**Hand-over note: gravity-feed meat slicer, after a visit to a delicatessen chain**

The chain wants one motor-driven countertop slicer for all its shops. Staff push the food past a round blade by hand, and the food feeds down to the blade by its own weight. With the chain's orders we expect 1,500 a year.

- **Food:** pieces up to 230 mm wide and 5 kg. Slices from 0 to 13 mm, set on one dial within one turn.
- **Blade:** the 12 inch (305 mm) class, which their tender fixes.
- **Duty:** 2,000 slices a day, six days a week, for eight years. The empty carriage should move with less than 10 N.
- **Counter:** feet within 420 x 540 mm. Not over 33 kg, so that two people can lift it.
- **Supply:** an earthed 115 V, 60 Hz outlet (NEMA 5-15), drawing 4 A at most.
- **Hands:** with the dial at zero, no gap between the cutting edge and what guards it may exceed 5 mm. Whatever presses the food on must stay off the blade, even if someone leans on its grip with 100 N. The machine must not run with the blade left open after cleaning, nor restart by itself after a power cut.
- **Cleaning:** the food carrier, and whatever covers the blade's face or guides the slice, must come off without tools. The kitchen is wet, and juice must not reach the electrics.
- **Sharpening:** by shop staff, with the blade in place.
- **Cost:** 650 dollars to build, at most.

The maker is a light-alloy foundry with its own machine shop. It cannot anodise its castings. One fitter builds each machine at a bench with hand tools.

## Design

## What the food asks of stroke and motor

The blade's edge lies 152 mm ahead of its axis at axis height, but only 102 mm ahead at the chute's floor, 113 mm lower. A 230 mm piece therefore needs 230 + 50 = 280 mm of travel.

I take 30 N of drag at the edge. At 317 rpm the edge runs at 33.2 rad/s x 0.152 m = 5.1 m/s, so the cut takes about 150 W. A 250 W motor leaves room for tough food.

Five kilograms on a 35° slope press on the thickness plate with 49 N x sin 35° = 28 N. I size the dial for 40 N and the plate for 60 N, since people also push.

## Choices that fix the layout

| Question | Taken | Rejected, and why |
|---|---|---|
| Feed slope | 35°: at friction 0.3, a third of the food's weight is left to feed it | 20°: only 6% is left. 45°: the chute's top rises about 60 mm |
| Body | cast aluminium | Cast iron: a 350 x 460 x 6 mm top alone grows from 2.6 to 7 kg, and an estimated 29 kg passes 33. Welded stainless: every seat is welded on, then machined, which the price won't bear |
| Drive | ribbed belt | Worm gear: needs an oil bath beside the food |
| Carriage | ball bushes on a round bar | Plain bushes: they jam, as shown below |
| Thickness | spiral cam | M10 screw, 1.5 mm pitch: ten turns for 15 mm |

## Turning the knife on a hollow spindle

The 304.8 mm knife sits on a hub with two sealed 6003 bearings. Pulleys of 20 and 104 mm bring 1,650 rpm down to about 317. The motor gives 250 W / 173 rad/s = 1.45 N m, so the edge can pull 1.45 x 5.2 / 0.152 = 50 N.

The spindle stands still. It is a hollow bolt that clamps both inner rings, a spacer and a collar to the base. A tie rod passes through its 8.5 mm bore and holds the knife's cover from behind, so no screw head lies on the cover's disc. Spindle and tie sleeve overlap and drain wash water out at the back. A gasket and a V-ring close the belt's pocket.

## Keeping hands off the edge

A fixed ring stands 1.9 mm outside the edge and 1.2 mm in front of it. It is open where the knife cuts and where the stones reach in. The closed thickness plate fills the first opening, 0.5 mm from the edge. The parked sharpener's hood fills the second, 2.6 mm from it.

The tightened tie rod pushes a spring-loaded sleeve against a microswitch, so the motor runs only with the cover on. A self-holding relay drops out in a power cut.

The end weight that presses the food meets a lug of the chute with its teeth 10.8 mm short of the knife plane. I estimate 5.8 mm of give under 100 N, which leaves 5 mm. A lug 4 mm shorter would leave 1 mm, too little to rest on an estimate. The price is a thicker last piece of food.

## One turn from zero to full slice

The cam's groove climbs 16 mm a turn and moves a slider by 15.1 mm in 338°. The closed plate stands 0.6 mm proud of the edge, which leaves 14.5 mm of slice. One rod guides the slider in two bushes. The second rod lies in a slot and only stops rotation, so the rods' spacing cannot bind it. The groove's slope stays under 8°, and a wave washer adds friction against creep.

## A carriage pushed far from its bar

The grip is about 335 mm from the bar. In plain bushes spanning 100 mm, at friction 0.15, the drag is 2 x 0.15 x 335 / 100 = 1.0 times the push, and the carriage's own weight adds to it, so even the empty carriage jams. Ball bushes avoid this. A roller on a flat track stops the carriage from tipping.

In a cut the lever runs from grip to knife, about 200 mm with the end weight down. A 26 mm spacer sets the bushes 63 mm apart between centres, so each takes 30 x 200 / 63 = 95 N of its 774 N rating. From the cut alone, life is (774/95)³ x 50 km = 27,000 km, or about 45 million double strokes. Long food raises the grip by up to 273 mm: at a lever of 475 mm each bush takes 226 N, and about 3.4 million double strokes are left. Set end to end, 37 mm between centres, the bushes would take 385 N each and last only about 0.7 million. The weight of carriage and food shortens that further.

The base gives 460 - 2 x (18 + 11) - 106 = 296 mm of stroke after bosses, buffers and block.

## Cleaning and sharpening

One hand knob frees the chute with its arm, one the cover, and two knurled screws the deflector. The sharpener lifts, turns half round and drops back to work. One button presses a grinding stone on the bevel, the other a honing stone on the face.

## Materials and processes at 1,500 a year

Gravity dies suit this volume. Pressure dies cost far more, and sand moulds leave more to machine and polish.

| Pieces | Material | Process | What it asks of the shape |
|---|---|---|---|
| Base, ring guard, knife cover, gauge plate, chute, end weight, arm, hood | A356 | gravity die cast, machined, polished, clear food-grade coat | draft, stock on seats, bosses along the pull |
| Carriage block, sharpener frame | A356 | gravity die cast, machined, tumbled | the same |
| Knife | stainless 420 | forged, turned, hardened to 54 HRC, ground | even web; bevel ground last |
| Hub, cam | 6061-T6 | turned, hard anodised | cam groove wider than its cutter |
| Slider | 6061-T6 | sawn, drilled, milled | reamed bores |
| Spacers | 6061-T6 | turned | ends square to the bore |
| Spindle, rods, sleeve, plungers | stainless 303 | turned | thread reliefs, chamfers |
| Bottom cover, deflector, motor mount | stainless 304 | laser cut, bent | one thickness, holes clear of bends |
| Track | stainless 304 | sawn from flat bar, drilled | stock section |
| Dial, tie knob, handle | bakelite | moulded over metal | flutes along the pull |
| Feet, collar | NBR | moulded | parting at the widest rim |

Bought: motor, belt, bearings, ball bushes, stones, switches, relay, capacitor, breaker, cord, star knobs and screws.

## Order on the fitter's bench

1. Slider, guide rods, cam and dial go into the base, then the gauge plate on its post.
2. Buttons, relay, cord grip and interlock.
3. Hub with spindle, tightened with a 17 mm hexagon key, and the belt; then tie sleeve and motor. Two jack screws tighten the belt.
4. Gasket, ring guard, V-ring, knife, cover and tie rod, deflector.
5. Carriage block, buffers, bar and track.
6. Bottom cover with capacitor and breaker, then the feet.
7. Sharpener; last the chute with its weight and arm.

The gauge plate's screws have 1 mm of play all round, so the fitter sets it to the knife without a fixture.

## Check against the brief

| Target | Verdict |
|---|---|
| Food 230 mm wide | met, with nothing to spare: stroke 296 - 152 to the edge + 87 to the chute's front wall = 231 mm; the spacer between the bushes takes up the 26 mm that a shorter block would leave over |
| Food 5 kg | chute laid out for 60 N; to be tested |
| 0 to 13 mm in one turn | met: 14.5 mm in 338° |
| 12 inch blade | met: 304.8 mm |
| Eight years, 5 million slices | missed with long food, else to be tested; the cut alone would allow the bushes about 45 million with the end weight down, but about 3.4 million with it fully up, so a thicker bar with larger bushes is needed, or the chain's consent to renew them, which isn't in yet. Their life is to be worked out again with the weight of carriage and food |
| Carriage under 10 N | to be tested; estimate 5 N |
| Feet within 420 x 540 mm | met: 374 x 484 mm |
| 33 kg | to be weighed; estimate 29 kg |
| 115 V, 4 A | not shown: 345 W / 115 V = 3 A holds only at a power factor of 1, and below 0.75 the motor passes 4 A; its maker must state the rated current before release |
| Guard gaps to 5 mm | met with a new knife: about 3 mm at worst, where ring and plate meet. Sharpening widens it, so the knife must be renewed before it has lost 2 mm of radius |
| Weight off the blade at 100 N | to be tested; estimate 5 mm left |
| No running with the blade open | missed in part: the cover is interlocked; the sharpener, chute and dial are not. A dial left open bares the cutting arc, and a missing sharpener about 38° of edge, since the ring is cut away or lower there. The sharpener needs a sealed switch that stops the motor when it is lifted, and the chute a lock that frees it only with the dial at zero and holds the dial there until it is back. Still to be worked out are where the switch feels the sharpener both parked and turned to work, how its cable enters the tower dry, and what links the chute on its moving carriage to the dial. The model has neither switch nor lock yet, and must not be released before both are in |
| No restart after a power cut | met: relay |
| Washable parts off without tools | met |
| Juice kept from the electrics | to be tested |
| Sharpening in place | met |
| 650 dollars | not costed; gravity dies, bought drive parts and stock bar serve it, but castings, machining and bought parts must be priced before release |

Trade-offs I accept, but for the two marked open:

- The clear coat wears sooner than anodising would, and the parked weight's hook marks it on the chute's wall.
- With the weight fully down, swing it up only near the loading end, or it strikes the cover's knob. Open: the chute needs a catch that keeps the weight from swinging elsewhere; the model has none.
- Hard round food may roll on the return stroke unless the weight holds it.
- A loaded carriage that meets a buffer faster than about 0.5 m/s may reach the bushes' static rating. With the bushes end to end, about 0.3 m/s would do it. Open: softer buffers or larger bushes are to be worked out, since brisk slicing can reach 0.5 m/s.
- The base needs many chills. Section the first castings at the bar's rear boss.

design.py (build123d, millimetres) builds the pieces and their assembly, and ends with product, the parts list, where each made piece names the folder of its shop programs. Its other words: bodies: what moves as one, the first standing still; joins: how the copies of a body hold; joints: a tree, each at 0 in the pose drawn; stops: copies that meet at the end of a range; couples: gears, screws, belts and cables; followers: pushed along until they touch; springs: their two ends; cables: drawn only; order: each copy with the way it comes from, and how far; show: about six seconds of the product at work; beside: lies by the product; pushed: stays until it is moved on; in_place: wound, tied or threaded where it sits; carries: the load of its use; yearly: how many are made in a year; spec: the ratings, loads, sizes and flows of such a product; turn: leaves its place by turning; tolerances: datums, sizes and fits that matter, by piece. Part 1 of 3:

FILE: design.py
"""Gravity-feed meat slicer with a belt-driven 12 inch knife."""
from functools import cache
from math import asin, atan2, cos, degrees, hypot, radians, sin, sqrt, tan

from build123d import *


# The knife's frame K: u runs with the carriage, v up the knife's face, n along its axis toward the chute.
LEAN, KNIFE_AT = 35, Vector(180, 380, 273)
X, Y, Z = Vector(1, 0, 0), Vector(0, 1, 0), Vector(0, 0, 1)
N, V = X.rotate(Axis.Y, -LEAN), Z.rotate(Axis.Y, -LEAN)
K = Plane(KNIFE_AT, x_dir=Y, z_dir=N)
DRAFT, STOCK = 1.5, 1.5  # of the castings; stock lies on their machined faces
SLOPE = tan(radians(DRAFT))
PITCH = {3: 0.5, 4: 0.7, 5: 0.8, 6: 1, 8: 1.25, 10: 1.5, 16: 1.5}
POINT = 0.3  # a drill's point, per diameter
STRETCH = 0.975  # a rubber ring's bore, per diameter of its shaft

# Base
WIDTH, DEPTH, RIM, DECK, WALL, EDGE = 350, 460, 36, 96, 6, 8
TOWER_FACE, TOWER_TOP, TOWER_BACK, TOWER_FRONT, KNEE = -51, 72, -100, 300, 114
HUMP_SLOPE, HUMP_TOP, HUMP_END = -150, 166, 215
POCKET_R, POCKET_FLOOR, HEAD_BACK, HEAD_STEPS, SEAT_D = 55.5, -84, -98, (-22, -42), 32  # round the hub's pulley
GASKET_R, GASKET_T, GASKET_SEAT, PAD_R, PAD_DROP = 70, 1.5, TOWER_FACE - 1.2, 75, 20  # the ring guard's pad seals that pocket
FOOT_IN, FOOT_D, FOOT_NECK, FOOT_BOLT = 11, 46, 21, 15
FEET = [(x, y) for x in (FOOT_IN, WIDTH - FOOT_IN) for y in (FOOT_IN, DEPTH - FOOT_IN)]
COVER_SCREWS, COVER_BOSS = [(12, 47), (9, DEPTH - 47), (140, 12), (140, DEPTH - 9)], 9  # the tower's tall bosses hug its walls, and freeze with them
COVER_T, COVER_X, COVER_STEPS = 1, 185, [(11, 51), (310, 68), (338, 116), (422, 68)]  # from that y on, so high: the bottom cover's flange walls off the electrics
SWITCH_X, SWITCH_Z, BUTTON_X, CORD_Y, CORD_Z, INDEX_Z = 94, 65, 11.5, 347, 71, 141
RELAY_AT, RELAY_EARS, EARTH_AT, BOSS_Z, CAPACITOR_AT, BREAKER_AT = (70, 200), 26, (30, 290), 78, (130, 62), (26, 245)

# Knife and drive: hub, spindle, belt, motor and interlock
KNIFE_D, KNIFE_BORE, KNIFE_SEAT, KNIFE_WEB, RECESS_D, RECESS, KNIFE_PCD, BEVEL = 304.8, 40, -14, 4.5, 254, 5.5, 57, 28
FACET = 2.2  # the knife's thickness where the ground bevel ends
HUB_D, PULLEY_D, BELT_N, PULLEY_W, RIBS, RIB_PITCH, RIB_DEPTH, RIB_FOOT = 104, 20, -70, 21, 8, 2.34, 2, 0.6  # poly-V section PJ
NECK_D, BEARINGS, HUB_SEAT = 84, (-68, -36), 34.98  # two sealed bearings 6003, play C3
NOSE, TAIL, SPINDLE_BORE, KEY, KEY_BORE, PILOT_L = -10, -116, 8.5, 17, 17.2, 10  # the socket takes a 17 mm hexagon key, ISO 2936
MOTOR_V, MOTOR_D, MOTOR_L, MOTOR_SHAFT, MOTOR_PCD, MOTOR_SPIGOT = -82, 110, 118, 11, 75, 60  # face as IEC 63 B14
MOUNT_U, MOUNT_V, MOUNT_N, MOUNT_T, TENSION, PULLEY_SCREW = 54, -114, -88, 4, 8, -84.5
MOUNT_SCREWS = [(-MOUNT_U, MOUNT_V), (MOUNT_U, MOUNT_V)]  # a long key reaches them from below
RIB_END, JACK_V, JACK_N = MOUNT_V - 9, -137, -76  # two jack screws push against the ribs' ends, and tighten the belt
INTERLOCK_AT, INTERLOCK_HOLES = (6.5, 18.56), [(11.1, -5.15), (-11.1, 5.15)]  # V3 microswitch
TIE_D, TIE_KNOB_N, TIE_KNOB_L, TIE_GRIP = 8, -217, 37, 28
SLEEVE_D, SLEEVE_FLOOR, SLEEVE_CLIP, SLEEVE_TRAVEL = 18, -133, -167, 5.5
GUARD_IN, GUARD_OUT, GUARD_T, GUARD_BACK, GUARD_FRONT = 154, 165, 7, -14, 1.2  # the ring stands in front of the edge
GUARD_GAPS, SPOKES = [(71, 93), (127, 229)], [(63, 24), (117, 24), (243, 18), (320, 18)]  # degrees from +u; widths
GUARD_SCREWS = [(-46, 46), (46, 46), (-62, -26), (62, -26)]
EAR_ANGLE, EAR_R, EAR_N = SPOKES[0][0], 161.5, (2.2, 6.5, 11)  # the knife cover's ear: underside, top and boss
DEFLECTOR_T, DEFLECTOR_BEND, DEFLECTOR_ANGLE, DEFLECTOR_SCREWS = 1.2, -55, 12, [(-74, -47), (-80, -87)]

# Thickness setting: cam, slider and guide rods
PLATE_T, PLATE_GAP, PLATE_FOOT, FLANGE_V, FLANGE_N, GROOVE_PITCH = 7, 0.5, -142, -132, -28, 15
PLATE_N, PLATE_STOCK = 0.6, 1  # shut, the plate's milled face stands in front of the edge
POST_U, POST_N, POST_D, SUPPORT_T, SUPPORT_SCREWS = -280, -18, 20, 6, 23
SLIDER_U, SLIDER_V, SLIDER_N = (-339, -232), (-207, -167), (-57, 8)
GUIDES, GUIDE_V, GUIDE_BOSS, GUIDE_END, GUIDE_L = (-324, -246), -181, 12, 32, 104  # the first rod guides; the second lies in a slot, against turning
GUIDE_D, GUIDE_BUSH, GUIDE_LAND = 15.96, (16, 22, 16), 12  # sintered bushes, ISO 2795
DIAL_V, DIAL_N, DIAL_SEAT, DIAL_D, DIAL_L, DIAL_GRIP, TICKS = -200, -17, 3.5, 67, 57, 45, 32
CAM_D, CAM_Y, CAM_HUB, CAM_T, CAM_GROOVE, CAM_DEEP = 84, 20.5, 9, 10, 6.1, 6
CAM_R, CAM_STEP, CAM_ARCS, CAM_SCREW = 22, 4, (90, 90, 90, 66.5), -55  # a four-centre spiral

# Carriage: block, bar, track and arm
BAR_X, BAR_Z, BAR_D, BAR_END, BAR_BOSS, BUFFER_D, BUFFER_L, PLUG_D = 215, 56, 16, 9, 18, 32, 11, 29
BLOCK_REAR, BLOCK_L, BLOCK_Z, BUSH_D, BUSH_L, BUSH_GAP = DEPTH - BAR_BOSS - BUFFER_L, 106, (17, 28), 28, 37, 26  # linear ball bushes LM16, in an H7 bore, a spacer apart
BUSH_CLIP, CLIP_GROOVE = BLOCK_REAR - 3.6, (29.4, 1.3)  # they lie between a lip and a circlip, DIN 472
STROKE = BLOCK_REAR - BLOCK_L - BAR_BOSS - BUFFER_L
TRACK_X, TRACK_W, TRACK_T, TRACK_END, TRACK_SCREWS = 312, 35, 6, 26, [(339, y) for y in (41, 245, 419)]
ROLLER_X, ROLLER_Y, ROLLER_Z, KEEPER_AT = 311, 414, RIM + 11, (324, 370)
ARM_X, ARM_Y, ARM_W, ARM_T, TONGUE, CLAMP_Z, PAD_V, PAD_N = 367, 370, 46, 13, (38, 5.5), 85, -130, (138, 212)
ARM_SCREWS = [(ARM_Y - KNIFE_AT.Y + u, n) for u in (-17, 17) for n in (172, 198)]
CHUTE_N, CHUTE_FRONT, CHUTE_V, CHUTE_T, CHUTE_RISE, CHUTE_REAR = 3, -94, -120, 6, 5, 203
ROD_U, ROD_V, ROD_D, LUGS, ROD_END = 184, -73, 10, ((CHUTE_N, 23), (396, 412)), 431  # the first lug keeps the weight off the knife
WEIGHT_T, WEIGHT_BOSS, HANDLE_AT, HANDLE_N, HANDLE_L, WEIGHT_SWING = 8, 100, (90, -56), 50, 214, 140
WEIGHT_NECK, HEEL_AT, HOOK_AT = 9, (3.7, -2.6), (CHUTE_REAR - ROD_U - 0.25, -20)  # heel and hook: from the rod, with the weight swung back
GLIDE_U, GLIDE_D, GLIDE_L, GLIDE_H = 55.5, 4, 10, 2  # the weight slides on a plastic pin, on a rib of the chute

# Sharpener, parked: frame, stones and springs
PIVOT_N, SOCKET_V, LOCK_V, TOP_KNOB_N, FRAME_HUB = -33, (92, 140), 126, -55, 170
CROSS_PIN_V, SOCKET_SLOT = 135, (4.1, 8)  # a cross pin drops into a slot, parked and turned to work
HOOD_W, HOOD_N, HOOD_V, HOOD_T, HOOD_DRAFT = 110, (-98, 1), (158, 205), 3.5, 4
SKIRT_V, SKIRT_U, SKIRT_R = 146, 48.5, 155  # the hood's front wall comes down to the knife, and closes the ring guard's gap
WINDOW_D, WINDOW_AT = 12.5, 65  # the hood's opening for the grinding button, and how far along the button it lies
STONE_U, STONE_V, STONE_D, STONE_T, STONE_GAP = 24, 166, 45, 6, 2.5
STONE_FLANGE, GUIDE_LENGTH, SPRING_L, PRESS, BUTTON_D, GRIND_L, HONE_L = 2, 10, 11, 4, 10, 80, 34
FRAME_TOP, BRIDGE_V = HOOD_V[1] - HOOD_T, 197


def at(u, v, n):
    return K.from_local_coords((u, v, n))


def xz(v, n):
    return at(0, v, n).X, at(0, v, n).Z


def side(y):
    """A sketch in x and z at that y."""
    return Plane.XZ.offset(-y)


def level(v):
    """A sketch in n and u at that v, for a piece drawn in K."""
    return Plane.ZX.offset(v)


def polar(r, angle):
    return r * cos(radians(angle)), r * sin(radians(angle))


def place(origin, z, x=None):
    return Location(Plane(origin, x_dir=x, z_dir=z))


def near(builder, *points):
    return [builder.edges().sort_by_distance(p)[0] for p in points]


def trim(origin, outward, inset=0):
    split(bisect_by=Plane(origin, z_dir=outward).offset(-inset), keep=Keep.BOTTOM)


def pad(plane, xs, ys, high, corner=0, taper=DRAFT, mode=Mode.ADD):
    """A drafted block that stands on the plane."""
    with BuildPart() as block:
        with BuildSketch(plane) as plan:
            Polygon((xs[0], ys[0]), (xs[1], ys[0]), (xs[1], ys[1]), (xs[0], ys[1]), align=None)
        extrude(amount=high, taper=taper)
        if corner:
            fillet([e for e in block.edges() if abs(e.tangent_at().dot(plane.z_dir)) > 0.9], corner)
    add(block.part, mode=mode)


def oval(r, drop, n=0):
    """A circle about the knife's axis, drawn out downward."""
    with BuildSketch(Plane.XY.offset(n)) as outline:
        with Locations((0, -drop / 2)):
            SlotCenterToCenter(drop, 2 * r, rotation=90)
    return outline.sketch


def steps(z, *parts, edge=0.5, bore=False):
    """The (diameter, z) outline of a turned piece from (diameter, end) steps, its corners chamfered but at grooves."""
    way, outline = -1 if bore else 1, []
    sizes = [-999, -999, *(way * d for d, _ in parts), -999, -999]
    for k, (d, end) in enumerate(parts, 2):
        drops = [(sizes[k] - sizes[k + s]) / 2 * (sizes[k + s] >= sizes[k + 2 * s]) for s in (-1, 1)]
        first, last = (edge if drop > edge + 0.45 else max(drop, 0) for drop in drops)
        outline += [(d - way * 2 * first, z), (d, z + first), (d, end - last), (d - way * 2 * last, end)]
        z = end
    return list(dict.fromkeys((round(d, 3), round(z, 3)) for d, z in outline))


def turned(outside, bore=None):
    bore = bore or [(0, outside[0][1]), (0, outside[-1][1])]
    with BuildPart() as piece:
        with BuildSketch(Plane.XZ):
            Polygon(*[(d / 2, z) for d, z in outside + bore[::-1]], align=None)
        revolve()
    return piece.part


def rod(d, length):
    return turned([(d, 0), (d, length)])


def ring(bore, outside, length):
    return turned([(outside, 0), (outside, length)], [(bore, 0), (bore, length)])


def hole(start, along, d, depth, **more):
    """depth: of the full diameter. More: tap, tap_depth, pitch, ream, countersink."""
    return {"at": tuple(start), "along": tuple(along), "d": d, "depth": depth, **more}


def tapped(start, along, m, length, **more):
    return hole(start, along, round(m - PITCH[m], 1), length + 2 * PITCH[m], tap=m, tap_depth=length, pitch=PITCH[m], **more)


def drill(holes, ahead=1):
    tools = []
    for h in holes:
        d, depth = h["d"], h["depth"]
        wide, long = h.get("tap") or h.get("ream") or d, h.get("tap_depth", depth - 0.5)
        mouth = h.get("countersink", wide)
        outline = [(mouth + 2 * ahead, -ahead), (wide, (mouth - wide) / 2)] if mouth > wide else [(wide, -ahead)]
        outline += [(wide, long), (d, long)] if wide > d else []
        tools.append(place(h["at"], h["along"]) * turned([*outline, (d, depth), (0.01, depth + POINT * d)]))
    add(tools, mode=Mode.SUBTRACT)


def over(h, lift=0):
    """Where the screw of that hole bears."""
    return place(Vector(h["at"]) - Vector(h["along"]) * lift, -Vector(h["along"]))


def folded(flat, t, line, angle):
    """Sheet whose part beyond x = line is bent up, with an inner radius of one thickness."""
    zone = radians(angle) * 1.38 * t
    axis = Axis((line - zone / 2, 0, 2 * t), -Y)
    sheet = Solid.extrude(flat.face(), Z * t)
    fixed = sheet.split(Plane.YZ.offset(line - zone / 2), Keep.BOTTOM)
    flanges = (Part() + sheet.split(Plane.YZ.offset(line + zone / 2))).translate(-X * zone).rotate(axis, angle)
    with BuildPart() as piece:
        add(fixed)
        revolve(fixed.faces().filter_by(Axis.X).group_by(Axis.X)[-1], axis, angle)
        add(flanges)
    return piece.part


def grooves(runs, radius, depth):
    """Round-ended grooves, each from a start to an end on a face whose normal is given."""
    for start, end, normal in runs:
        start, end = (Vector(p) + normal * (radius - depth) for p in (start, end))
        with BuildPart() as cutter:
            with BuildSketch(Plane((start + end) / 2, x_dir=end - start, z_dir=normal)):
                SlotCenterToCenter((end - start).length, 2 * radius)
                split(bisect_by=Plane.XZ)
            revolve(axis=Axis(start, end - start))
        add(cutter.part, mode=Mode.SUBTRACT)


# ---------------------------------------------------------------- base
DIAL_X, DIAL_Z = xz(DIAL_V, DIAL_N)
FRONT, LEFT = Vector(0, -1, SLOPE).normalized(), Vector(-1, 0, SLOPE).normalized()
TOWER_WALL = Plane((KNIFE_AT.X, TOWER_FRONT + SLOPE * (KNIFE_AT.Z - DECK), KNIFE_AT.Z), x_dir=X, z_dir=FRONT)
TOWER_WALL = Plane(TOWER_WALL.location * Rot(Z=LEAN))


def skin(z):
    """How far the drafted walls stand in at that height."""
    return SLOPE * (z - RIM + STOCK)


FOOT_HOLES = [tapped((x, y, RIM), Z, 8, 17) for x, y in FEET]
COVER_HOLES = [tapped((x, y, RIM), Z, 4, 11) for x, y in COVER_SCREWS]
TRACK_HOLES = [tapped((x, y, RIM), Z, 5, 12) for x, y in TRACK_SCREWS]
RELAY_HOLES = [tapped((RELAY_AT[0] + s * RELAY_EARS, RELAY_AT[1], BOSS_Z), Z, 4, 11) for s in (-1, 1)]
EARTH_HOLE = tapped((*EARTH_AT, BOSS_Z), Z, 4, 11)
GUARD_HOLES = [tapped(at(u, v, GASKET_SEAT), -N, 5, 11) for u, v in GUARD_SCREWS]
MOUNT_HOLES = [tapped(at(u, v, MOUNT_N), N, 6, 13) for u, v in MOUNT_SCREWS]
INTERLOCK_TAPS = [tapped(at(INTERLOCK_AT[0] + u, INTERLOCK_AT[1] + v, POCKET_FLOOR + 1), -N, 3, 17) for u, v in INTERLOCK_HOLES]
SPINDLE_HOLE = tapped(at(0, 0, POCKET_FLOOR), -N, 16, 18)
TIE_ROD_HOLE = hole(at(0, 0, TIE_KNOB_N), N, SLEEVE_D + 0.25, 46)
GUIDE_HOLES = [hole(at(u, GUIDE_V, GUIDE_BOSS), N, 15.75, GUIDE_END - GUIDE_BOSS + 0.5, ream=GUIDE_D - 0.04) for u in GUIDES]
BAR_HOLES = [hole((BAR_X, y, BAR_Z), way, 15.75, BAR_BOSS + 3, ream=BAR_D + 0.03, countersink=PLUG_D) for y, way in ((skin(BAR_Z), Y), (DEPTH - skin(BAR_Z), -Y))]
DIAL_HOLE = hole((DIAL_X, DIAL_SEAT, DIAL_Z), Y, 17.75, 15, ream=18)
SWITCH_HOLE = hole((SWITCH_X, skin(SWITCH_Z), SWITCH_Z), -FRONT, 22.5, WALL + 1)  # for 22 mm push buttons
INDEX_HOLE = hole((DIAL_X, skin(INDEX_Z), INDEX_Z), -FRONT, 2, 7)
CORD_HOLE = tapped((skin(CORD_Z), CORD_Y, CORD_Z), -LEFT, 16, WALL + 3)
DEFLECTOR_HOLES = [tapped(TOWER_WALL.from_local_coords(p), -FRONT, 4, WALL + 2) for p in DEFLECTOR_SCREWS]
BASE_HOLES = [*FOOT_HOLES, *COVER_HOLES, *TRACK_HOLES, *RELAY_HOLES, EARTH_HOLE, *GUARD_HOLES, *MOUNT_HOLES, *INTERLOCK_TAPS, SPINDLE_HOLE,
              TIE_ROD_HOLE, *GUIDE_HOLES, *BAR_HOLES, DIAL_HOLE, SWITCH_HOLE, INDEX_HOLE, CORD_HOLE, *DEFLECTOR_HOLES]


@cache
def housing(w):
    """Deck, dial hump and motor tower as one solid, w inside the base's skin."""
    edge, mid = EDGE - w / 2, KNIFE_AT.Y
    kink = Vector(skin(KNEE), mid, KNEE)
    deck = Solid.make_box(600, 600, DECK - w, Plane((-200, -50, 0)))
    tray = Solid.make_box(370, mid + 100, 400, Plane((-100, -100, 0)))  # the receiving side, where the blends run round the corners
    with BuildPart() as walls:
        pad(Plane.XY.offset(RIM - STOCK), (w, WIDTH - w), (w, DEPTH - w), 300)
        trim(kink, (at(0, TOWER_TOP, TOWER_BACK) - kink).cross(Y), w)
        fillet(near(walls, kink), 150 - w)
    with BuildPart() as tower:
        with BuildSketch(side(DEPTH + 20)):
            Polygon(xz(TOWER_TOP - w, -330), xz(-230, -330), xz(-230, TOWER_FACE - w), xz(TOWER_TOP - w, TOWER_FACE - w), align=None)
        extrude(amount=DEPTH)
        trim((0, TOWER_FRONT, DECK), FRONT, w)
    with BuildPart() as hump:
        add(walls.part)
        trim(at(0, HUMP_SLOPE, 0), V, w)
        trim((300, 0, HUMP_TOP), (0.5, 0, 1), w)
        fillet(near(hump, (WIDTH, 200, 140)), 60 - w)
        fillet(near(hump, (296, 200, 170)), 25 - w)
        trim((0, HUMP_END, DECK), (0, 1, 0.8), w)
    with BuildPart() as far:
        add([tower.part, deck])
        add(walls.part, mode=Mode.INTERSECT)
        add(hump.part)
        add(tray, mode=Mode.SUBTRACT)
        fillet(near(far, (255, mid + 30, DECK)), 15)
        fillet(near(far, (320, HUMP_END, DECK)), 25)
        fillet(near(far, at(80, TOWER_TOP, -80)), 28 - w)
        fillet(near(far, (0, DEPTH, 70), at(80, 0, TOWER_FACE), (WIDTH, DEPTH, 60), (WIDTH, 300, DECK), (WIDTH, 0, 60)), edge)
    with BuildPart() as body:
        add(tower.part)
        fillet(near(body, at(-80, TOWER_TOP, -80)), 28 - w)
        fillet(near(body, at(-80, 0, TOWER_FACE)), edge)
        add([deck, hump.part.fillet(edge, near(hump, (240, 185, 130)))])
        add(tray, mode=Mode.INTERSECT)
        add(walls.part, mode=Mode.INTERSECT)
        fillet(near(body, (100, TOWER_FRONT, DECK)), 15)
        fillet(near(body, (190, 100, DECK)), 25)
        fillet(near(body, (0, 0, 60), (80, 0, DECK), (0, 100, DECK)), edge)
        add(far.part)
    return body.part


@cache
def base_room():
    """The hollow under the base, round its bosses."""
    low = RIM - STOCK
    with BuildPart() as room:
        add(housing(WALL))
        with BuildPart(mode=Mode.SUBTRACT):  # the head that carries spindle and guard
            for up in (0, 70):
                with BuildSketch(Plane(at(0, 0, HEAD_BACK) + Z * up, x_dir=Y, z_dir=N)):
                    Circle(POCKET_R + 4 + SLOPE * up)
            loft()
            trim(at(0, HEAD_STEPS[0], 0), -V)
            with Locations(K.offset(TOWER_FACE - 17)):
                Box(200, 200, 30, align=(Align.CENTER, Align.CENTER, Align.MIN))
            trim(at(0, HEAD_STEPS[1], 0), -V)
        for h in MOUNT_HOLES:  # ribs that carry the motor
            with BuildPart(mode=Mode.SUBTRACT):
                pad(Plane(Vector(h["at"]) - Z * 8), (-5, 45), (-7, 7), 85, taper=-1)
                trim(h["at"], -N)
                trim(at(0, RIB_END, 0), -V)
        for points, half in ((FEET, 9), (COVER_SCREWS, COVER_BOSS / 2), (TRACK_SCREWS, 6.5)):
            for x, y in points:
                xs = (x - half - 12 * (x < 20), x + half + 12 * (x > WIDTH - 20))
                ys = (y - half - 12 * (y < 20), y + half + 12 * (y > DEPTH - 20))
                pad(Plane.XY.offset(low), xs, ys, 190, half - 1, -1, Mode.SUBTRACT)
        for h in (*RELAY_HOLES, EARTH_HOLE):
            with Locations(h["at"]):
                Cone(4.2, 4.7, 15, align=(Align.CENTER, Align.CENTER, Align.MIN), mode=Mode.SUBTRACT)
        for ys in ((-20, BAR_BOSS), (DEPTH - BAR_BOSS, DEPTH + 20)):
            pad(Plane.XY.offset(BAR_Z - 14), (BAR_X - 13, BAR_X + 13), ys, 190, 3, -1, Mode.SUBTRACT)
        pad(Plane.XY.offset(DIAL_Z - 15), (DIAL_X - 14, DIAL_X + 14), (-20, 14), 90, 3, -1, Mode.SUBTRACT)
        for u in GUIDES:
            with BuildPart(mode=Mode.SUBTRACT):
                pad(Plane(at(u, GUIDE_V - 16, GUIDE_BOSS)), (-60, 60), (-13, 13), 70, taper=-DRAFT)
                trim(at(0, 0, GUIDE_BOSS), -N)
    return room.part


def base_pocket():
    """Room for the hub's pulley, drawn out along x."""
    floor = POCKET_FLOOR + 1
    with BuildPart() as pocket:
        loft([K * oval(POCKET_R + SLOPE * (n - floor), 0.5 + 0.74 * (n - floor), n) for n in (floor, TOWER_FACE + 1)])
    return pocket.part

def post_slot():
    """The window in which the gauge post travels, open along the die's pull."""
    low, high = at(POST_U, HUMP_SLOPE - WALL, POST_N - 27).X, at(POST_U, HUMP_SLOPE - WALL, POST_N + 11).X
    with BuildPart() as slot:
        pad(Plane.XY.offset(110), (low - 3, high), (KNIFE_AT.Y + POST_U - 11, KNIFE_AT.Y + POST_U + 11), 50, 9, -0.75)
    return slot.part


@cache
def base_casting():
    with BuildPart() as casting:
        add(housing(0))
        add([base_room(), base_pocket(), post_slot()], mode=Mode.SUBTRACT)
    return casting.part

def make_base():
    with BuildPart() as base:
        add(base_casting())
        trim((0, 0, RIM), -Z)
        add([over(SPINDLE_HOLE) * rod(SEAT_D, 3), over(DIAL_HOLE) * rod(25, 4)], mode=Mode.SUBTRACT)  # spot faces
        extrude(K * oval(PAD_R + 2, PAD_DROP, GASKET_SEAT), 3, dir=N, mode=Mode.SUBTRACT)
        drill(BASE_HOLES)
    return base.part


def bottom_cover_flat():
    bend, ends = COVER_X - 1, [y for y, _ in COVER_STEPS[1:]] + [DEPTH - 11]
    flange = [(bend + high, y) for (start, high), end in zip(COVER_STEPS, ends) for y in (start, end)]
    with BuildSketch() as flat:
        Polygon((3, 3), (bend - 5, 3), (bend - 5, 11), *flange, (bend - 5, DEPTH - 11), (bend - 5, DEPTH - 3), (3, DEPTH - 3), align=None)
        with Locations(*FEET[:2]):
            Rectangle(26, 26, mode=Mode.SUBTRACT)
        fillet(flat.vertices(), 2)
        with Locations(*COVER_SCREWS):
            Circle(2.5, mode=Mode.SUBTRACT)
        with Locations((90, KNIFE_AT.Y - 5)):
            with GridLocations(60, 14, 2, 9):
                SlotOverall(48, 4, mode=Mode.SUBTRACT)  # motor vents
        with Locations((bend + CAPACITOR_AT[1] - RIM, CAPACITOR_AT[0])):
            Circle(4.25, mode=Mode.SUBTRACT)
        with Locations(BREAKER_AT):
            Circle(5.2, mode=Mode.SUBTRACT)
    return flat.sketch


def make_bottom_cover():
    return folded(bottom_cover_flat(), COVER_T, COVER_X - 1, 90)


def foot_form():
    with BuildPart() as foot:
        with BuildSketch(Plane.XZ):
            with BuildLine():
                Polyline((FOOT_NECK / 2, 27), (FOOT_NECK / 2 - 0.3, RIM), (0, RIM), (0, 1), (15, 1), (16, 0), (FOOT_D / 2 - 1, 0), (FOOT_D / 2, 1), (FOOT_D / 2 - 0.2, 5))
                RadiusArc((FOOT_D / 2 - 0.2, 5), (FOOT_NECK / 2, 27), 28)
            make_face()
        revolve()
    return foot.part


FOOT_BOLT_AT = place((0, 0, FOOT_BOLT), -Z)


def make_foot():
    with BuildPart() as foot:
        add(foot_form())
        add(FOOT_BOLT_AT * hex_bolt(8, 35), mode=Mode.SUBTRACT)
    return foot.part


# ---------------------------------------------------------------- knife and drive
KNIFE_FRONT = [(KNIFE_BORE, KNIFE_SEAT + KNIFE_WEB), (90, KNIFE_SEAT + KNIFE_WEB), (RECESS_D, -RECESS), (RECESS_D, 0), (KNIFE_D, 0)]
FACET_D = KNIFE_D - 2 * FACET / tan(radians(BEVEL))
KNIFE_BACK = [(KNIFE_BORE, KNIFE_SEAT), (90, KNIFE_SEAT), (RECESS_D - 4, -8.5), (FACET_D, -FACET)]
KNIFE_HOLES = [hole((*polar(KNIFE_PCD / 2, a), KNIFE_SEAT + KNIFE_WEB), -Z, 5.5, 6, countersink=11.2) for a in (90, 210, 330)]
HUB_HOLES = [tapped((*h["at"][:2], KNIFE_SEAT), -Z, 5, 14) for h in KNIFE_HOLES]
PULLEY_N = (BELT_N - PULLEY_W / 2, BELT_N + PULLEY_W / 2)
HUB = steps(PULLEY_N[0], (HUB_D, PULLEY_N[1]), (NECK_D, -24), (70, KNIFE_SEAT), (KNIFE_BORE - 0.04, KNIFE_SEAT + 3.5))
HUB_BORE = steps(PULLEY_N[0], (30, BEARINGS[0]), (HUB_SEAT, BEARINGS[1] + 10), (37, BEARINGS[1] + 11.6), (HUB_SEAT, KNIFE_SEAT + 3.5), bore=True)
SPACER = steps(BEARINGS[0] + 10, (21, BEARINGS[1]), edge=0.3)
SPACER_BORE = [(17.25, BEARINGS[0] + 10), (17.25, BEARINGS[1])]
SPINDLE_COLLAR = steps(POCKET_FLOOR, (28, BEARINGS[0] - 2), (21, BEARINGS[0]), edge=0.3)
SPINDLE_COLLAR_BORE = steps(POCKET_FLOOR, (17.05, BEARINGS[0]), edge=0.3, bore=True)
# The spindle is a hollow bolt: it clamps both inner rings, the spacer and the collar to the tower.
SPINDLE = [(11.3, TAIL), (11.9, TAIL + 0.3), (11.9, HEAD_BACK),
           *steps(HEAD_BACK, (16, POCKET_FLOOR + 1), (13.8, POCKET_FLOOR + 4), (17, BEARINGS[1] + 10), (21, BEARINGS[1] + 12.5), (34, NOSE), edge=0.8)]
SPINDLE_INSIDE = [(SPINDLE_BORE, TAIL), (SPINDLE_BORE, NOSE - PILOT_L - 2), (KEY_BORE, NOSE - PILOT_L - 2), (KEY_BORE, NOSE)]
MOTOR_FACE = MOUNT_N - MOUNT_T
PULLEY = steps(MOUNT_N - 1, (25, PULLEY_N[0]), (PULLEY_D, PULLEY_N[1]))
PULLEY_BORE = steps(MOUNT_N - 1, (MOTOR_SHAFT, PULLEY_N[1]), bore=True)
PULLEY_HOLE = tapped((12.5, 0, PULLEY_SCREW), -X, 5, 9)
RIB_PLACES = [BELT_N + (k - (RIBS - 1) / 2) * RIB_PITCH for k in range(RIBS)]
MOTOR_SCREWS = [(u, MOTOR_V + v) for u, v in (polar(MOTOR_PCD / 2, a) for a in range(45, 360, 90))]
MOUNT_BEND = -JACK_V - 2 * MOUNT_T + radians(90) * 0.69 * MOUNT_T  # the mount's x runs against v
JACK_HOLES = [tapped((-JACK_V, u, JACK_N - MOTOR_FACE), -X, 5, MOUNT_T + 2) for u, _ in MOUNT_SCREWS]
TIE_ROD = steps(TIE_KNOB_N - TIE_GRIP, (TIE_D, TIE_KNOB_N - 16), (6.5, TIE_KNOB_N - 12), (TIE_D, NOSE), edge=0.8)
# The sleeve stays in the tower, over the spindle's tail: it guides the rod, and leads wash water out at the back.
# Only a rod that pulls on the knife cover draws it in against its spring, so that its ramp lifts the interlock's lever.
SLEEVE = [*steps(TIE_KNOB_N, (SLEEVE_D, SLEEVE_CLIP), (12, SLEEVE_CLIP + 1.35), (SLEEVE_D, HEAD_BACK))[:-2], (SLEEVE_D, HEAD_BACK - 6), (14, HEAD_BACK - 3), (14, HEAD_BACK)]
SLEEVE_BORE = [(9, TIE_KNOB_N), (9, SLEEVE_FLOOR), (12, SLEEVE_FLOOR), (12, HEAD_BACK)]
SLEEVE_SPRING = (9.5, 11.5, TAIL - SLEEVE_FLOOR)
KNIFE_COVER_HOLE = tapped((0, 0, NOSE - PILOT_L), Z, TIE_D, 12)
EAR_HOLE = tapped((*polar(EAR_R, EAR_ANGLE), EAR_N[2]), -Z, 6, 11)
COVER_KNOB = steps(-4, (4.6, EAR_N[0] + 0.5), (6, EAR_N[2] - 2), (4.6, EAR_N[2]), (12, 28), (22, 36), edge=0.7)  # its tip keys the cover to the ring guard


def make_knife():
    with BuildPart() as knife:
        add(turned(KNIFE_BACK, KNIFE_FRONT))
        drill(KNIFE_HOLES)
    return knife.part


def rib_profile(r):
    """Zigzag of the belt's 40 degree ribs, on a pulley of that radius."""
    half = RIB_FOOT / 2 + RIB_DEPTH * tan(radians(20))
    return [p for n in RIB_PLACES for p in ((r, n - half), (r - RIB_DEPTH, n - RIB_FOOT / 2), (r - RIB_DEPTH, n + RIB_FOOT / 2), (r, n + half))]


def belt_section(r, back):
    ribs = rib_profile(r)
    Polygon(*ribs, (r + back, ribs[-1][1]), (r + back, ribs[0][1]), align=None)


def make_hub():
    with BuildPart() as hub:
        add(turned(HUB, HUB_BORE))
        with BuildSketch(Plane.XZ):
            belt_section(HUB_D / 2, 1)
        revolve(mode=Mode.SUBTRACT)
        drill(HUB_HOLES)
    return hub.part


def make_bearing_spacer():
    return turned(SPACER, SPACER_BORE)


def make_spindle_collar():
    return turned(SPINDLE_COLLAR, SPINDLE_COLLAR_BORE)


def make_spindle():
    with BuildPart() as spindle:
        add(turned(SPINDLE, SPINDLE_INSIDE))
        with BuildSketch(Plane.XY.offset(NOSE)):
            RegularPolygon(KEY / 2 + 0.05, 6, major_radius=False)
        extrude(amount=-PILOT_L, mode=Mode.SUBTRACT)
    return spindle.part


def make_motor_pulley():
    with BuildPart() as pulley:
        add(turned(PULLEY, PULLEY_BORE))
        with BuildSketch(Plane.XZ):
            belt_section(PULLEY_D / 2, 1)
        revolve(mode=Mode.SUBTRACT)
        drill([PULLEY_HOLE])
    return pulley.part


def make_belt():
    slant = degrees(asin((HUB_D - PULLEY_D) / 2 / -MOTOR_V))
    with BuildPart() as belt:
        with BuildLine():
            big = CenterArc((0, 0), HUB_D / 2, -slant, 180 + 2 * slant)
            small = CenterArc((0, MOTOR_V), PULLEY_D / 2, 180 + slant, 180 - 2 * slant)
            Line(big @ 1, small @ 0)
            Line(small @ 1, big @ 0)
        with BuildSketch(Plane.XZ.rotated((0, 0, -slant))):
            belt_section(HUB_D / 2, 1.5)
        sweep()
    return belt.part


def motor_mount_flat():
    inner, outer, end = MOUNT_U - 8, MOUNT_U + 8, MOUNT_BEND + 17.5  # drawn right down, the jack screws' lugs pass the slide bar's boss
    with BuildSketch() as flat:
        half = [(8 - MOUNT_V, inner), (end, inner), (end, outer), (-MOUNT_V - 16, outer), (-MOTOR_V - 35, 36)]
        Polygon(*half, *[(x, -y) for x, y in half[::-1]], align=None)
        fillet(flat.vertices(), 5)
        with Locations((-MOTOR_V, 0)):
            Circle(MOTOR_SPIGOT / 2 + 0.2, mode=Mode.SUBTRACT)
        with Locations(*[(-v, u) for u, v in MOTOR_SCREWS]):
            Circle(2.75, mode=Mode.SUBTRACT)
        with Locations(*[(-v, u) for u, v in MOUNT_SCREWS]):
            SlotCenterToCenter(TENSION, 6.6, mode=Mode.SUBTRACT)  # to tighten the belt
    return flat.sketch


def make_motor_mount():
    with BuildPart() as mount:
        add(folded(motor_mount_flat(), MOUNT_T, MOUNT_BEND, 90))
        drill(JACK_HOLES)
    return mount.part


def make_tie_rod():
    return turned(TIE_ROD)


def make_tie_sleeve():
    return turned(SLEEVE, SLEEVE_BORE)


def make_sleeve_spring():
    return ring(*SLEEVE_SPRING)


def tie_knob_form():
    with BuildPart() as knob:
        add(turned([(21, 0), (21.4, 3), (28, 4), (40, TIE_KNOB_L - 4), (39.5, TIE_KNOB_L - 1.5), (35, TIE_KNOB_L)]))
        with PolarLocations(0, 8):
            with Locations(Pos(19.3, 0, 27) * Rot(Y=1.5)):
                Sphere(4.5, mode=Mode.SUBTRACT)
                Cylinder(4.5, 30, align=(Align.CENTER, Align.CENTER, Align.MAX), mode=Mode.SUBTRACT)
    return knob.part


TIE_KNOB_AT = place((0, 0, TIE_KNOB_N), -Z)


def make_tie_knob():
    with BuildPart() as knob:
        add(tie_knob_form())
        add(TIE_KNOB_AT.inverse() * make_tie_rod(), mode=Mode.SUBTRACT)
    return knob.part


COVER_D, COVER_THICK, COVER_RIM = RECESS_D - 3, 3.5, -1.2


def ear_block():
    with BuildPart() as block:
        pad(Plane.XY.offset(COVER_RIM).rotated((0, 0, EAR_ANGLE)), (COVER_D / 2 - 8, EAR_R + 10), (-11, 11), EAR_N[1] - COVER_RIM, 5, 3)
    return block.part


def knife_cover_casting():
    """Ribbed disc that stands still in the knife's recess, with an ear that reaches over the edge."""
    rows = [k * GROOVE_PITCH for k in range(-7, 8)]
    runs = [(v, sqrt((COVER_D / 2 - 14) ** 2 - v**2)) for v in rows]
    boss = [(KEY + 1.5, NOSE - PILOT_L - STOCK), (KEY + 2.5, NOSE - 1), (32, NOSE - 1), (33, -8), (40, -7)]
    with BuildPart() as cover:
        add(turned([*boss, (COVER_D - 24, -4.3), (COVER_D - 0.4, -COVER_THICK), (COVER_D, COVER_RIM), (COVER_D - 10, 0)]))
        grooves([((-u, v, 0), (u, v, 0), Z) for v, u in runs], 12, 1)
        with BuildPart():
            add(ear_block())
            add(turned([(400, COVER_RIM), (400, EAR_N[0])], [(COVER_D, COVER_RIM), (COVER_D + 0.6, EAR_N[0])]), mode=Mode.SUBTRACT)
        with Locations((*EAR_HOLE["at"][:2], EAR_N[1])):
            Cone(8, 7.5, EAR_N[2] - EAR_N[1], align=(Align.CENTER, Align.CENTER, Align.MIN))
    return cover.part


def make_knife_cover():
    with BuildPart() as cover:
        add(knife_cover_casting())
        trim((0, 0, NOSE - PILOT_L), -Z)
        add(Pos(Z=NOSE - 20) * ring(KEY_BORE - 0.2, 50, 20), mode=Mode.SUBTRACT)  # the seat and the pilot for the spindle's head
        drill([KNIFE_COVER_HOLE, EAR_HOLE])
    return cover.part


def make_cover_knob():
    return turned(COVER_KNOB)


GUARD_FACE, SPOKE_BACK = TOWER_FACE + GUARD_T, TOWER_FACE + 1
SOCKET_HOLE = hole((0, SOCKET_V[1], PIVOT_N), -Y, 11.8, 42, ream=12, countersink=16)
LOCK_HOLE = tapped((0, LOCK_V, SPOKE_BACK), Z, 6, 14)
GUARD_DRILLING = [*(hole((u, v, GUARD_FACE), -Z, 5.5, 8, countersink=11.2) for u, v in GUARD_SCREWS), SOCKET_HOLE, LOCK_HOLE]
GASKET_HOLE = (POCKET_R + 1.5, 24.5)


def make_guard_gasket():
    with BuildPart() as gasket:
        with BuildSketch():
            add(oval(GASKET_R, PAD_DROP))
            add(oval(*GASKET_HOLE), mode=Mode.SUBTRACT)
            with Locations(*GUARD_SCREWS):
                Circle(2.6, mode=Mode.SUBTRACT)
        extrude(amount=GASKET_T)
    return gasket.part


def bowl(r, floor):
    with BuildPart() as piece:
        with BuildSketch(Plane.XZ) as section:
            Polygon((0, floor), (r - 13, floor), (r - 1, floor + 12), (r, GUARD_BACK), (0, GUARD_BACK), align=None)
            fillet(section.vertices().filter_by_position(Axis.Y, floor, GUARD_BACK - 1).filter_by_position(Axis.X, 100, 200), 10)
        revolve()
    return piece.part


def guard_spokes():
    back = Plane(Z * GUARD_BACK, x_dir=X, z_dir=-Z)
    with BuildPart() as spokes:
        for angle, wide in SPOKES:
            pad(back.rotated((0, 0, angle)), (0, 180), (-wide / 2 - 1.5, wide / 2 + 1.5), 40, taper=3)
        with BuildSketch(back):  # the web under the sharpener
            Polygon((-25, -50), (-70, -SOCKET_V[1] - 3), (70, -SOCKET_V[1] - 3), (25, -50), align=None)
        extrude(amount=40, taper=3)
    return spokes.part


def ring_guard_casting():
    outside = [(2 * GUARD_OUT, GUARD_BACK), (2 * GUARD_OUT - 0.7, GUARD_FRONT - 1.5), (2 * GUARD_OUT - 4, GUARD_FRONT)]
    inside = [(2 * GUARD_IN, GUARD_BACK), (2 * GUARD_IN + 0.7, 0.2), (2 * GUARD_IN + 3.5, GUARD_FRONT)]
    behind_hood = (GUARD_GAPS[0][0] + 1, 180 - GUARD_GAPS[0][0])  # there the ring is lower, for the hood's wall and the honing stone
    with BuildPart() as rim:
        add(turned(outside, inside))
        for n, (start, end) in (*((GUARD_BACK, gap) for gap in GUARD_GAPS), (-5.5, behind_hood)):  # for the stones, and where the knife cuts
            with BuildSketch(Plane.XY.offset(n)):
                Polygon((0, 0), polar(400, start), polar(400, end), align=None)
            extrude(amount=20, taper=-2, mode=Mode.SUBTRACT)
        pad(Plane.XY.offset(-6).rotated((0, 0, EAR_ANGLE)), (EAR_R - 3.5, 180), (-2.6, 2.6), 10, taper=-2, mode=Mode.SUBTRACT)  # for the cover knob's tip
    with BuildPart() as guard:
        add(guard_spokes())
        add(bowl(GUARD_OUT, SPOKE_BACK), mode=Mode.INTERSECT)
        add(bowl(GUARD_IN, GUARD_FACE), mode=Mode.SUBTRACT)
        loft([oval(PAD_R - 0.3, PAD_DROP, TOWER_FACE - STOCK), oval(PAD_R, PAD_DROP, GUARD_FACE)])
        add(turned([(NECK_D + 3, TOWER_FACE - STOCK), (NECK_D + 2, GUARD_FACE)]), mode=Mode.SUBTRACT)
        pad(Plane.XY.offset(GUARD_FACE), (-13, 13), SOCKET_V, 22, 4)  # the sharpener's socket
        add(rim.part)
    return guard.part


def make_ring_guard():
    with BuildPart() as guard:
        add(ring_guard_casting())
        trim((0, 0, TOWER_FACE), -Z)
        with Locations((0, SOCKET_V[1], PIVOT_N)):
            Box(30, 2 * SOCKET_SLOT[1], SOCKET_SLOT[0], mode=Mode.SUBTRACT)
        drill(GUARD_DRILLING)
    return guard.part


def deflector_flat():
    with BuildSketch() as flat:
        lip = [(-6.5, -112), (-10, -88), (-12.5, 17)]  # it follows the knife's back, and strips the slices off it
        Polygon((-63, 13), (-106, -91), (-50, -135), (-17, -135), (-17, -120), *lip, align=None)
        fillet(flat.vertices(), 4)
        for screw in DEFLECTOR_SCREWS:  # keyholes
            with Locations(Location(screw, -LEAN)):
                with Locations((4, 0)):
                    SlotCenterToCenter(8, 4.5, mode=Mode.SUBTRACT)
                with Locations((9, 0)):
                    Circle(6.5, mode=Mode.SUBTRACT)
    return flat.sketch


def make_deflector():
    return folded(deflector_flat(), DEFLECTOR_T, DEFLECTOR_BEND, DEFLECTOR_ANGLE)


# ---------------------------------------------------------------- thickness setting
PLATE_ARC = KNIFE_D / 2 + PLATE_GAP
SUPPORT_U = (POST_U - SUPPORT_SCREWS, POST_U + SUPPORT_SCREWS)
PLATE_HOLES = [tapped((u, FLANGE_V, POST_N), Y, 6, 11) for u in SUPPORT_U]
SUPPORT_V = FLANGE_V - SUPPORT_T
GAUGE_POST, GAUGE_FLAT = steps(SLIDER_V[0], (17.96, SLIDER_V[1]), (POST_D, SUPPORT_V), (11.8, FLANGE_V - 1), edge=0.4), 8
DIAL_AT = place((DIAL_X, 0, DIAL_Z), Y, -N)  # x points at the follower pin
CAM_FACE = CAM_Y + CAM_HUB + CAM_T
CAM = steps(CAM_Y, (28, CAM_Y + CAM_HUB), (CAM_D, CAM_FACE))
CAM_BORE = steps(CAM_Y, (12, CAM_FACE), bore=True)
CAM_HOLE = tapped((*polar(14, CAM_SCREW), CAM_Y + CAM_HUB / 2), -Vector(polar(1, CAM_SCREW)), 5, 10)
CAM_CENTRES = [polar(CAM_STEP / sqrt(2), 135 + 90 * k) for k in range(4)]
PIN_AT = Vector(CAM_CENTRES[0]) + X * CAM_R
CAM_END = Vector(CAM_CENTRES[3]) + Vector(polar(CAM_R + 3 * CAM_STEP, sum(CAM_ARCS)))
DIAL_TURN = 360 + degrees(atan2(CAM_END.Y, CAM_END.X) - asin(PIN_AT.Y / CAM_END.length))
SLICE = sqrt(CAM_END.length**2 - PIN_AT.Y**2) - PIN_AT.X
DIAL_BACK = DIAL_SEAT - 3.8  # behind it lie the bush's flange and the wave washer
DIAL_SHAFT, SHAFT_FLAT = steps(DIAL_BACK - DIAL_GRIP, (11.95, CAM_FACE - 0.5)), 5
PIN_HOLE = hole((SLIDER_U[0], DIAL_V + PIN_AT.Y, DIAL_N - PIN_AT.X), X, 5.8, 14, ream=5.98)
POST_SCREW_HOLE = tapped((POST_U, GUIDE_V, POST_N - GAUGE_FLAT - 20), Z, 8, 24)
SLIDER_HOLES = [hole((GUIDES[0], GUIDE_V, SLIDER_N[1]), -Z, GUIDE_BUSH[1] - 0.25, 67, ream=GUIDE_BUSH[1]),
                hole((GUIDES[1], GUIDE_V, SLIDER_N[0]), Z, 18, SLIDER_N[1] - SLIDER_N[0] - GUIDE_LAND),
                hole((POST_U, SLIDER_V[1], POST_N), -Y, 17.75, 42, ream=18), hole((POST_U, GUIDE_V, SLIDER_N[0]), Z, 8.5, 11), POST_SCREW_HOLE, PIN_HOLE]
GUIDE_SLOT = (1.5, GUIDE_BUSH[0])  # between its centres, and across

GUIDE_ROD, GUIDE_TAP = steps(0, (GUIDE_D, GUIDE_L), edge=1), tapped((0, 0, 0), Z, 6, 12)  # the thread takes a puller
COLLAR = [(62, 0), (62, 1.2), (POST_D + 5, 7)]


def gauge_plate_outline():
    with BuildSketch() as outline:
        Polygon((-58, 172), (-346, 128), (-408, 52), (-389, PLATE_FOOT), (-58, PLATE_FOOT), align=None)
        fillet(outline.vertices().sort_by(Axis.X)[:3], 14)
        with BuildSketch(mode=Mode.SUBTRACT):  # room for the knife, and for the ends of the ring guard
            Circle(GUARD_OUT + 2)
            Polygon((0, 0), polar(400, GUARD_GAPS[1][0] + 1), polar(400, GUARD_GAPS[1][1] - 1), align=None, mode=Mode.SUBTRACT)
            Circle(PLATE_ARC - STOCK)
        with Locations((-98, 0)):
            Rectangle(100, 400, align=(Align.MIN, Align.MAX), mode=Mode.SUBTRACT)
    return outline.sketch

def gauge_plate_casting():
    rows = [-98 + k * GROOVE_PITCH for k in range(13)]
    with BuildPart() as plate:
        extrude(Pos(Z=PLATE_N + PLATE_STOCK) * gauge_plate_outline(), -PLATE_T - PLATE_N - PLATE_STOCK, taper=2)
        with BuildPart():  # drip lip
            pad(Plane.XY, (-384, -125), (PLATE_FOOT + 0.5, PLATE_FOOT + 8), 22, 2.5, 2)
        with BuildPart():  # the rib that stiffens the plate spreads into a flange over the post
            for v, high, wide in ((FLANGE_V - 4, 23, 78), (FLANGE_V + 6, 23, 66), (FLANGE_V + 18, 20, 38), (-28, 0.8, 1.5)):
                with BuildSketch(level(v)):
                    with Locations((1 - PLATE_T, POST_U)):
                        Ellipse(high, wide)
            loft(ruled=True)
            trim((0, 0, 2 - PLATE_T), Z)
            trim((0, FLANGE_V - STOCK, FLANGE_N), (0, -1, -2 * SLOPE))
        grooves([((-430, v, PLATE_N), (-sqrt((PLATE_ARC + 28) ** 2 - v**2), v, PLATE_N), Z) for v in rows], 11, 1.4)
    return plate.part


def make_gauge_plate():
    with BuildPart() as plate:
        add(gauge_plate_casting())
        add(Solid.make_box(180, 6, 30, Plane((POST_U - 90, FLANGE_V - 6, -PLATE_T - 30))), mode=Mode.SUBTRACT)  # the support's seat
        pad(Plane.XY.offset(PLATE_N), (-450, 0), (FLANGE_V, 200), 5, taper=0, mode=Mode.SUBTRACT)  # the working face
        Cylinder(PLATE_ARC, 40, mode=Mode.SUBTRACT)
        drill(PLATE_HOLES)
    return plate.part


def gauge_support_flat():
    with BuildSketch() as flat:
        RectangleRounded(2 * SUPPORT_SCREWS + 20, POST_D, 8)
        Circle(6, mode=Mode.SUBTRACT)
        with GridLocations(2 * SUPPORT_SCREWS, 0, 2, 1):
            Circle(4, mode=Mode.SUBTRACT)  # 1 of play all round: the plate is set to the knife's face and edge
    return flat.sketch


def make_gauge_support():
    return extrude(gauge_support_flat(), SUPPORT_T)


def make_gauge_post():
    with BuildPart() as post:
        add(turned(GAUGE_POST))
        with Locations((0, GAUGE_FLAT + 2, GUIDE_V)):
            Box(20, 4, 14, mode=Mode.SUBTRACT)  # for the set screw
    return post.part


def make_collar():
    return turned(COLLAR, [(POST_D * STRETCH, 0), (POST_D * STRETCH, COLLAR[-1][1])])


def make_slider():
    with BuildPart() as slider:
        pad(Plane.XY.offset(SLIDER_N[0]), SLIDER_U, SLIDER_V, SLIDER_N[1] - SLIDER_N[0], taper=0)
        drill(SLIDER_HOLES)
        with BuildSketch(Plane.XY.offset(SLIDER_N[1])):
            with Locations((GUIDES[1], GUIDE_V)):
                SlotCenterToCenter(*GUIDE_SLOT)
        extrude(amount=-GUIDE_LAND, mode=Mode.SUBTRACT)
    return slider.part


def make_guide_rod():
    with BuildPart() as guide:
        add(turned(GUIDE_ROD))
        drill([GUIDE_TAP])
    return guide.part


def cam_spiral():
    with BuildLine() as spiral:
        for k, (centre, arc) in enumerate(zip(CAM_CENTRES, CAM_ARCS)):
            CenterArc(centre, CAM_R + k * CAM_STEP, 90 * k, arc)
    return spiral.wire()


def cam_groove(width):
    with BuildSketch() as groove:
        SlotArc(cam_spiral(), width)
    return groove.sketch


def make_cam():
    with BuildPart() as cam:
        add(turned(CAM, CAM_BORE))
        extrude(Pos(Z=CAM_FACE - CAM_DEEP) * cam_groove(CAM_GROOVE), CAM_DEEP, dir=Z, mode=Mode.SUBTRACT)
        drill([CAM_HOLE])
    return cam.part


def make_dial_shaft():
    with BuildPart() as shaft:
        add(turned(DIAL_SHAFT))
        add(Solid.make_box(5, 20, 30, Plane((SHAFT_FLAT, -10, CAM_Y + 1))), mode=Mode.SUBTRACT)
    return shaft.part


def dial_form():
    skirt = [(DIAL_D, 0), (DIAL_D - 0.3, 3), (49, 13)]
    with BuildPart() as dial:
        add(turned([*skirt, (46.5, DIAL_L - 1.5), (43.5, DIAL_L), (5, DIAL_L), (2, DIAL_L + 0.6)]))
        with PolarLocations(0, 8):
            with Locations(Pos(30, 0, 22) * Rot(Y=-1.6)):
                Sphere(9, mode=Mode.SUBTRACT)
                Cylinder(9, 50, align=(Align.CENTER, Align.CENTER, Align.MIN), mode=Mode.SUBTRACT)
        slant = degrees(atan2(skirt[2][1] - skirt[1][1], (skirt[1][0] - skirt[2][0]) / 2))
        for start, long in ((0, 5.5), (360 / TICKS, 3.5)):
            with PolarLocations(0, TICKS // 2, start):
                with Locations(Pos(skirt[1][0] / 2, 0, skirt[1][1]) * Rot(Y=slant)):
                    Box(2 * long, 0.9, 0.8, mode=Mode.SUBTRACT)
        add(turned([(35, 0), (33, DIAL_GRIP)], [(21, 0), (23, DIAL_GRIP)]), mode=Mode.SUBTRACT)  # cored from behind
    return dial.part


DIAL_KNOB_AT = place((0, 0, DIAL_BACK), -Z, polar(1, CAM_SCREW))


def make_dial():
    with BuildPart() as dial:
        add(dial_form())
        add(DIAL_KNOB_AT.inverse() * make_dial_shaft(), mode=Mode.SUBTRACT)
    return dial.part


# ---------------------------------------------------------------- carriage
def chute_floor(u):
    return CHUTE_V + CHUTE_T + (u - CHUTE_FRONT) * tan(radians(CHUTE_RISE))


SLIDE_BAR = steps(BAR_END, (BAR_D, DEPTH - BAR_END), edge=1)
BAR_TAPS = [tapped((0, 0, BAR_END), Z, 8, 17), tapped((0, 0, DEPTH - BAR_END), -Z, 8, 17)]
PLUG, PLUG_SLOT = [(6.4, -22), (8, -21.2), (8, -10), (6.2, -10), (6.2, -7.5), (PLUG_D - 15, -7.5), (PLUG_D, 0), (PLUG_D, 1), (PLUG_D - 3, 2)], (2, 2.5)
TRACK_DRILLING = [hole((x, y, RIM - TRACK_T), Z, 5.5, TRACK_T + 1, countersink=11.2) for x, y in TRACK_SCREWS]
CLAMP_HOLE = tapped((ARM_X, ARM_Y, CLAMP_Z), -X, 10, 17)
ROLLER_HOLE = tapped((ROLLER_X, ROLLER_Y, ROLLER_Z), -X, 8, 20)
KEEPER_HOLE = tapped((*KEEPER_AT, BLOCK_Z[0]), Z, 8, 14)
CHUTE_HOLES = [tapped((u, PAD_V, n), Y, 6, 12) for u, n in ARM_SCREWS]
ARM_HOLES = [hole(at(u, PAD_V, n), -V, 6.6, 11) for u, n in ARM_SCREWS]
ROD_SCREW_N = sum(LUGS[1]) / 2  # the rod lies in both lugs, free of any clamping moment; a set screw in a groove keeps it there
ROD_SCREW_HOLE = tapped((CHUTE_REAR - 2, ROD_V, ROD_SCREW_N), -X, 5, 15)
ROD_HOLES = [hole((ROD_U, ROD_V, LUGS[0][0]), Z, 8.1, 22), hole((ROD_U, ROD_V, LUGS[1][1]), -Z, ROD_D + 0.2, 18), ROD_SCREW_HOLE]
ROD_GROOVES = [(ROD_SCREW_N - 2.6, ROD_SCREW_N + 2.6), (ROD_END - 16, ROD_END - 12)]
WEIGHT_ROD = steps(LUGS[0][1] - 8, (8, LUGS[0][1] + 0.2), *[step for start, end in ROD_GROOVES for step in ((ROD_D, start), (8, end))], (ROD_D, ROD_END), edge=0.5)
WEIGHT_N, WEIGHT_LIFT = LUGS[0][1] + 0.3, LUGS[1][0] - LUGS[0][1] - WEIGHT_BOSS - 0.1
FLOOR_UP = Vector(polar(1, 90 + CHUTE_RISE))
GLIDE_HOLE = hole(Vector(GLIDE_U, chute_floor(GLIDE_U), WEIGHT_N - WEIGHT_T / 2) + FLOOR_UP * GLIDE_H, FLOOR_UP, 3.7, GLIDE_L - GLIDE_H + 0.5, ream=GLIDE_D - 0.1)
WEIGHT_HOLES = [hole((ROD_U, ROD_V, WEIGHT_N + WEIGHT_BOSS), -Z, 13.75, WEIGHT_BOSS + 2, ream=14), tapped((*HANDLE_AT, HANDLE_N), -Z, 10, 15), GLIDE_HOLE]
WEIGHT_BUSH, WEIGHT_BUSH_BORE = steps(0, (14.08, 15), edge=0.4), ROD_D + 0.3  # pressed in, it keeps 0.2 of play
HANDLE = [(26, 0), (28, 86), (64, 90), (63.5, 93), (42, 98), (33, 108), (31, HANDLE_L - 2), (27, HANDLE_L)]
HANDLE_STUD = (12, 215)  # how far it stands out, and its length


def make_slide_bar():
    with BuildPart() as bar:
        add(turned(SLIDE_BAR))
        drill(BAR_TAPS)
    return bar.part


def make_plug():
    with BuildPart() as plug:
        add(turned(PLUG))
        with Locations((0, 0, PLUG[-1][1])):
            Box(2 * PLUG_D, PLUG_SLOT[0], 2 * PLUG_SLOT[1], mode=Mode.SUBTRACT)
    return plug.part


def make_buffer():
    return ring(BAR_D * STRETCH, BUFFER_D, BUFFER_L)


def make_bush_spacer():
    return ring(BAR_D + 4, BUSH_D - 0.2, BUSH_GAP)
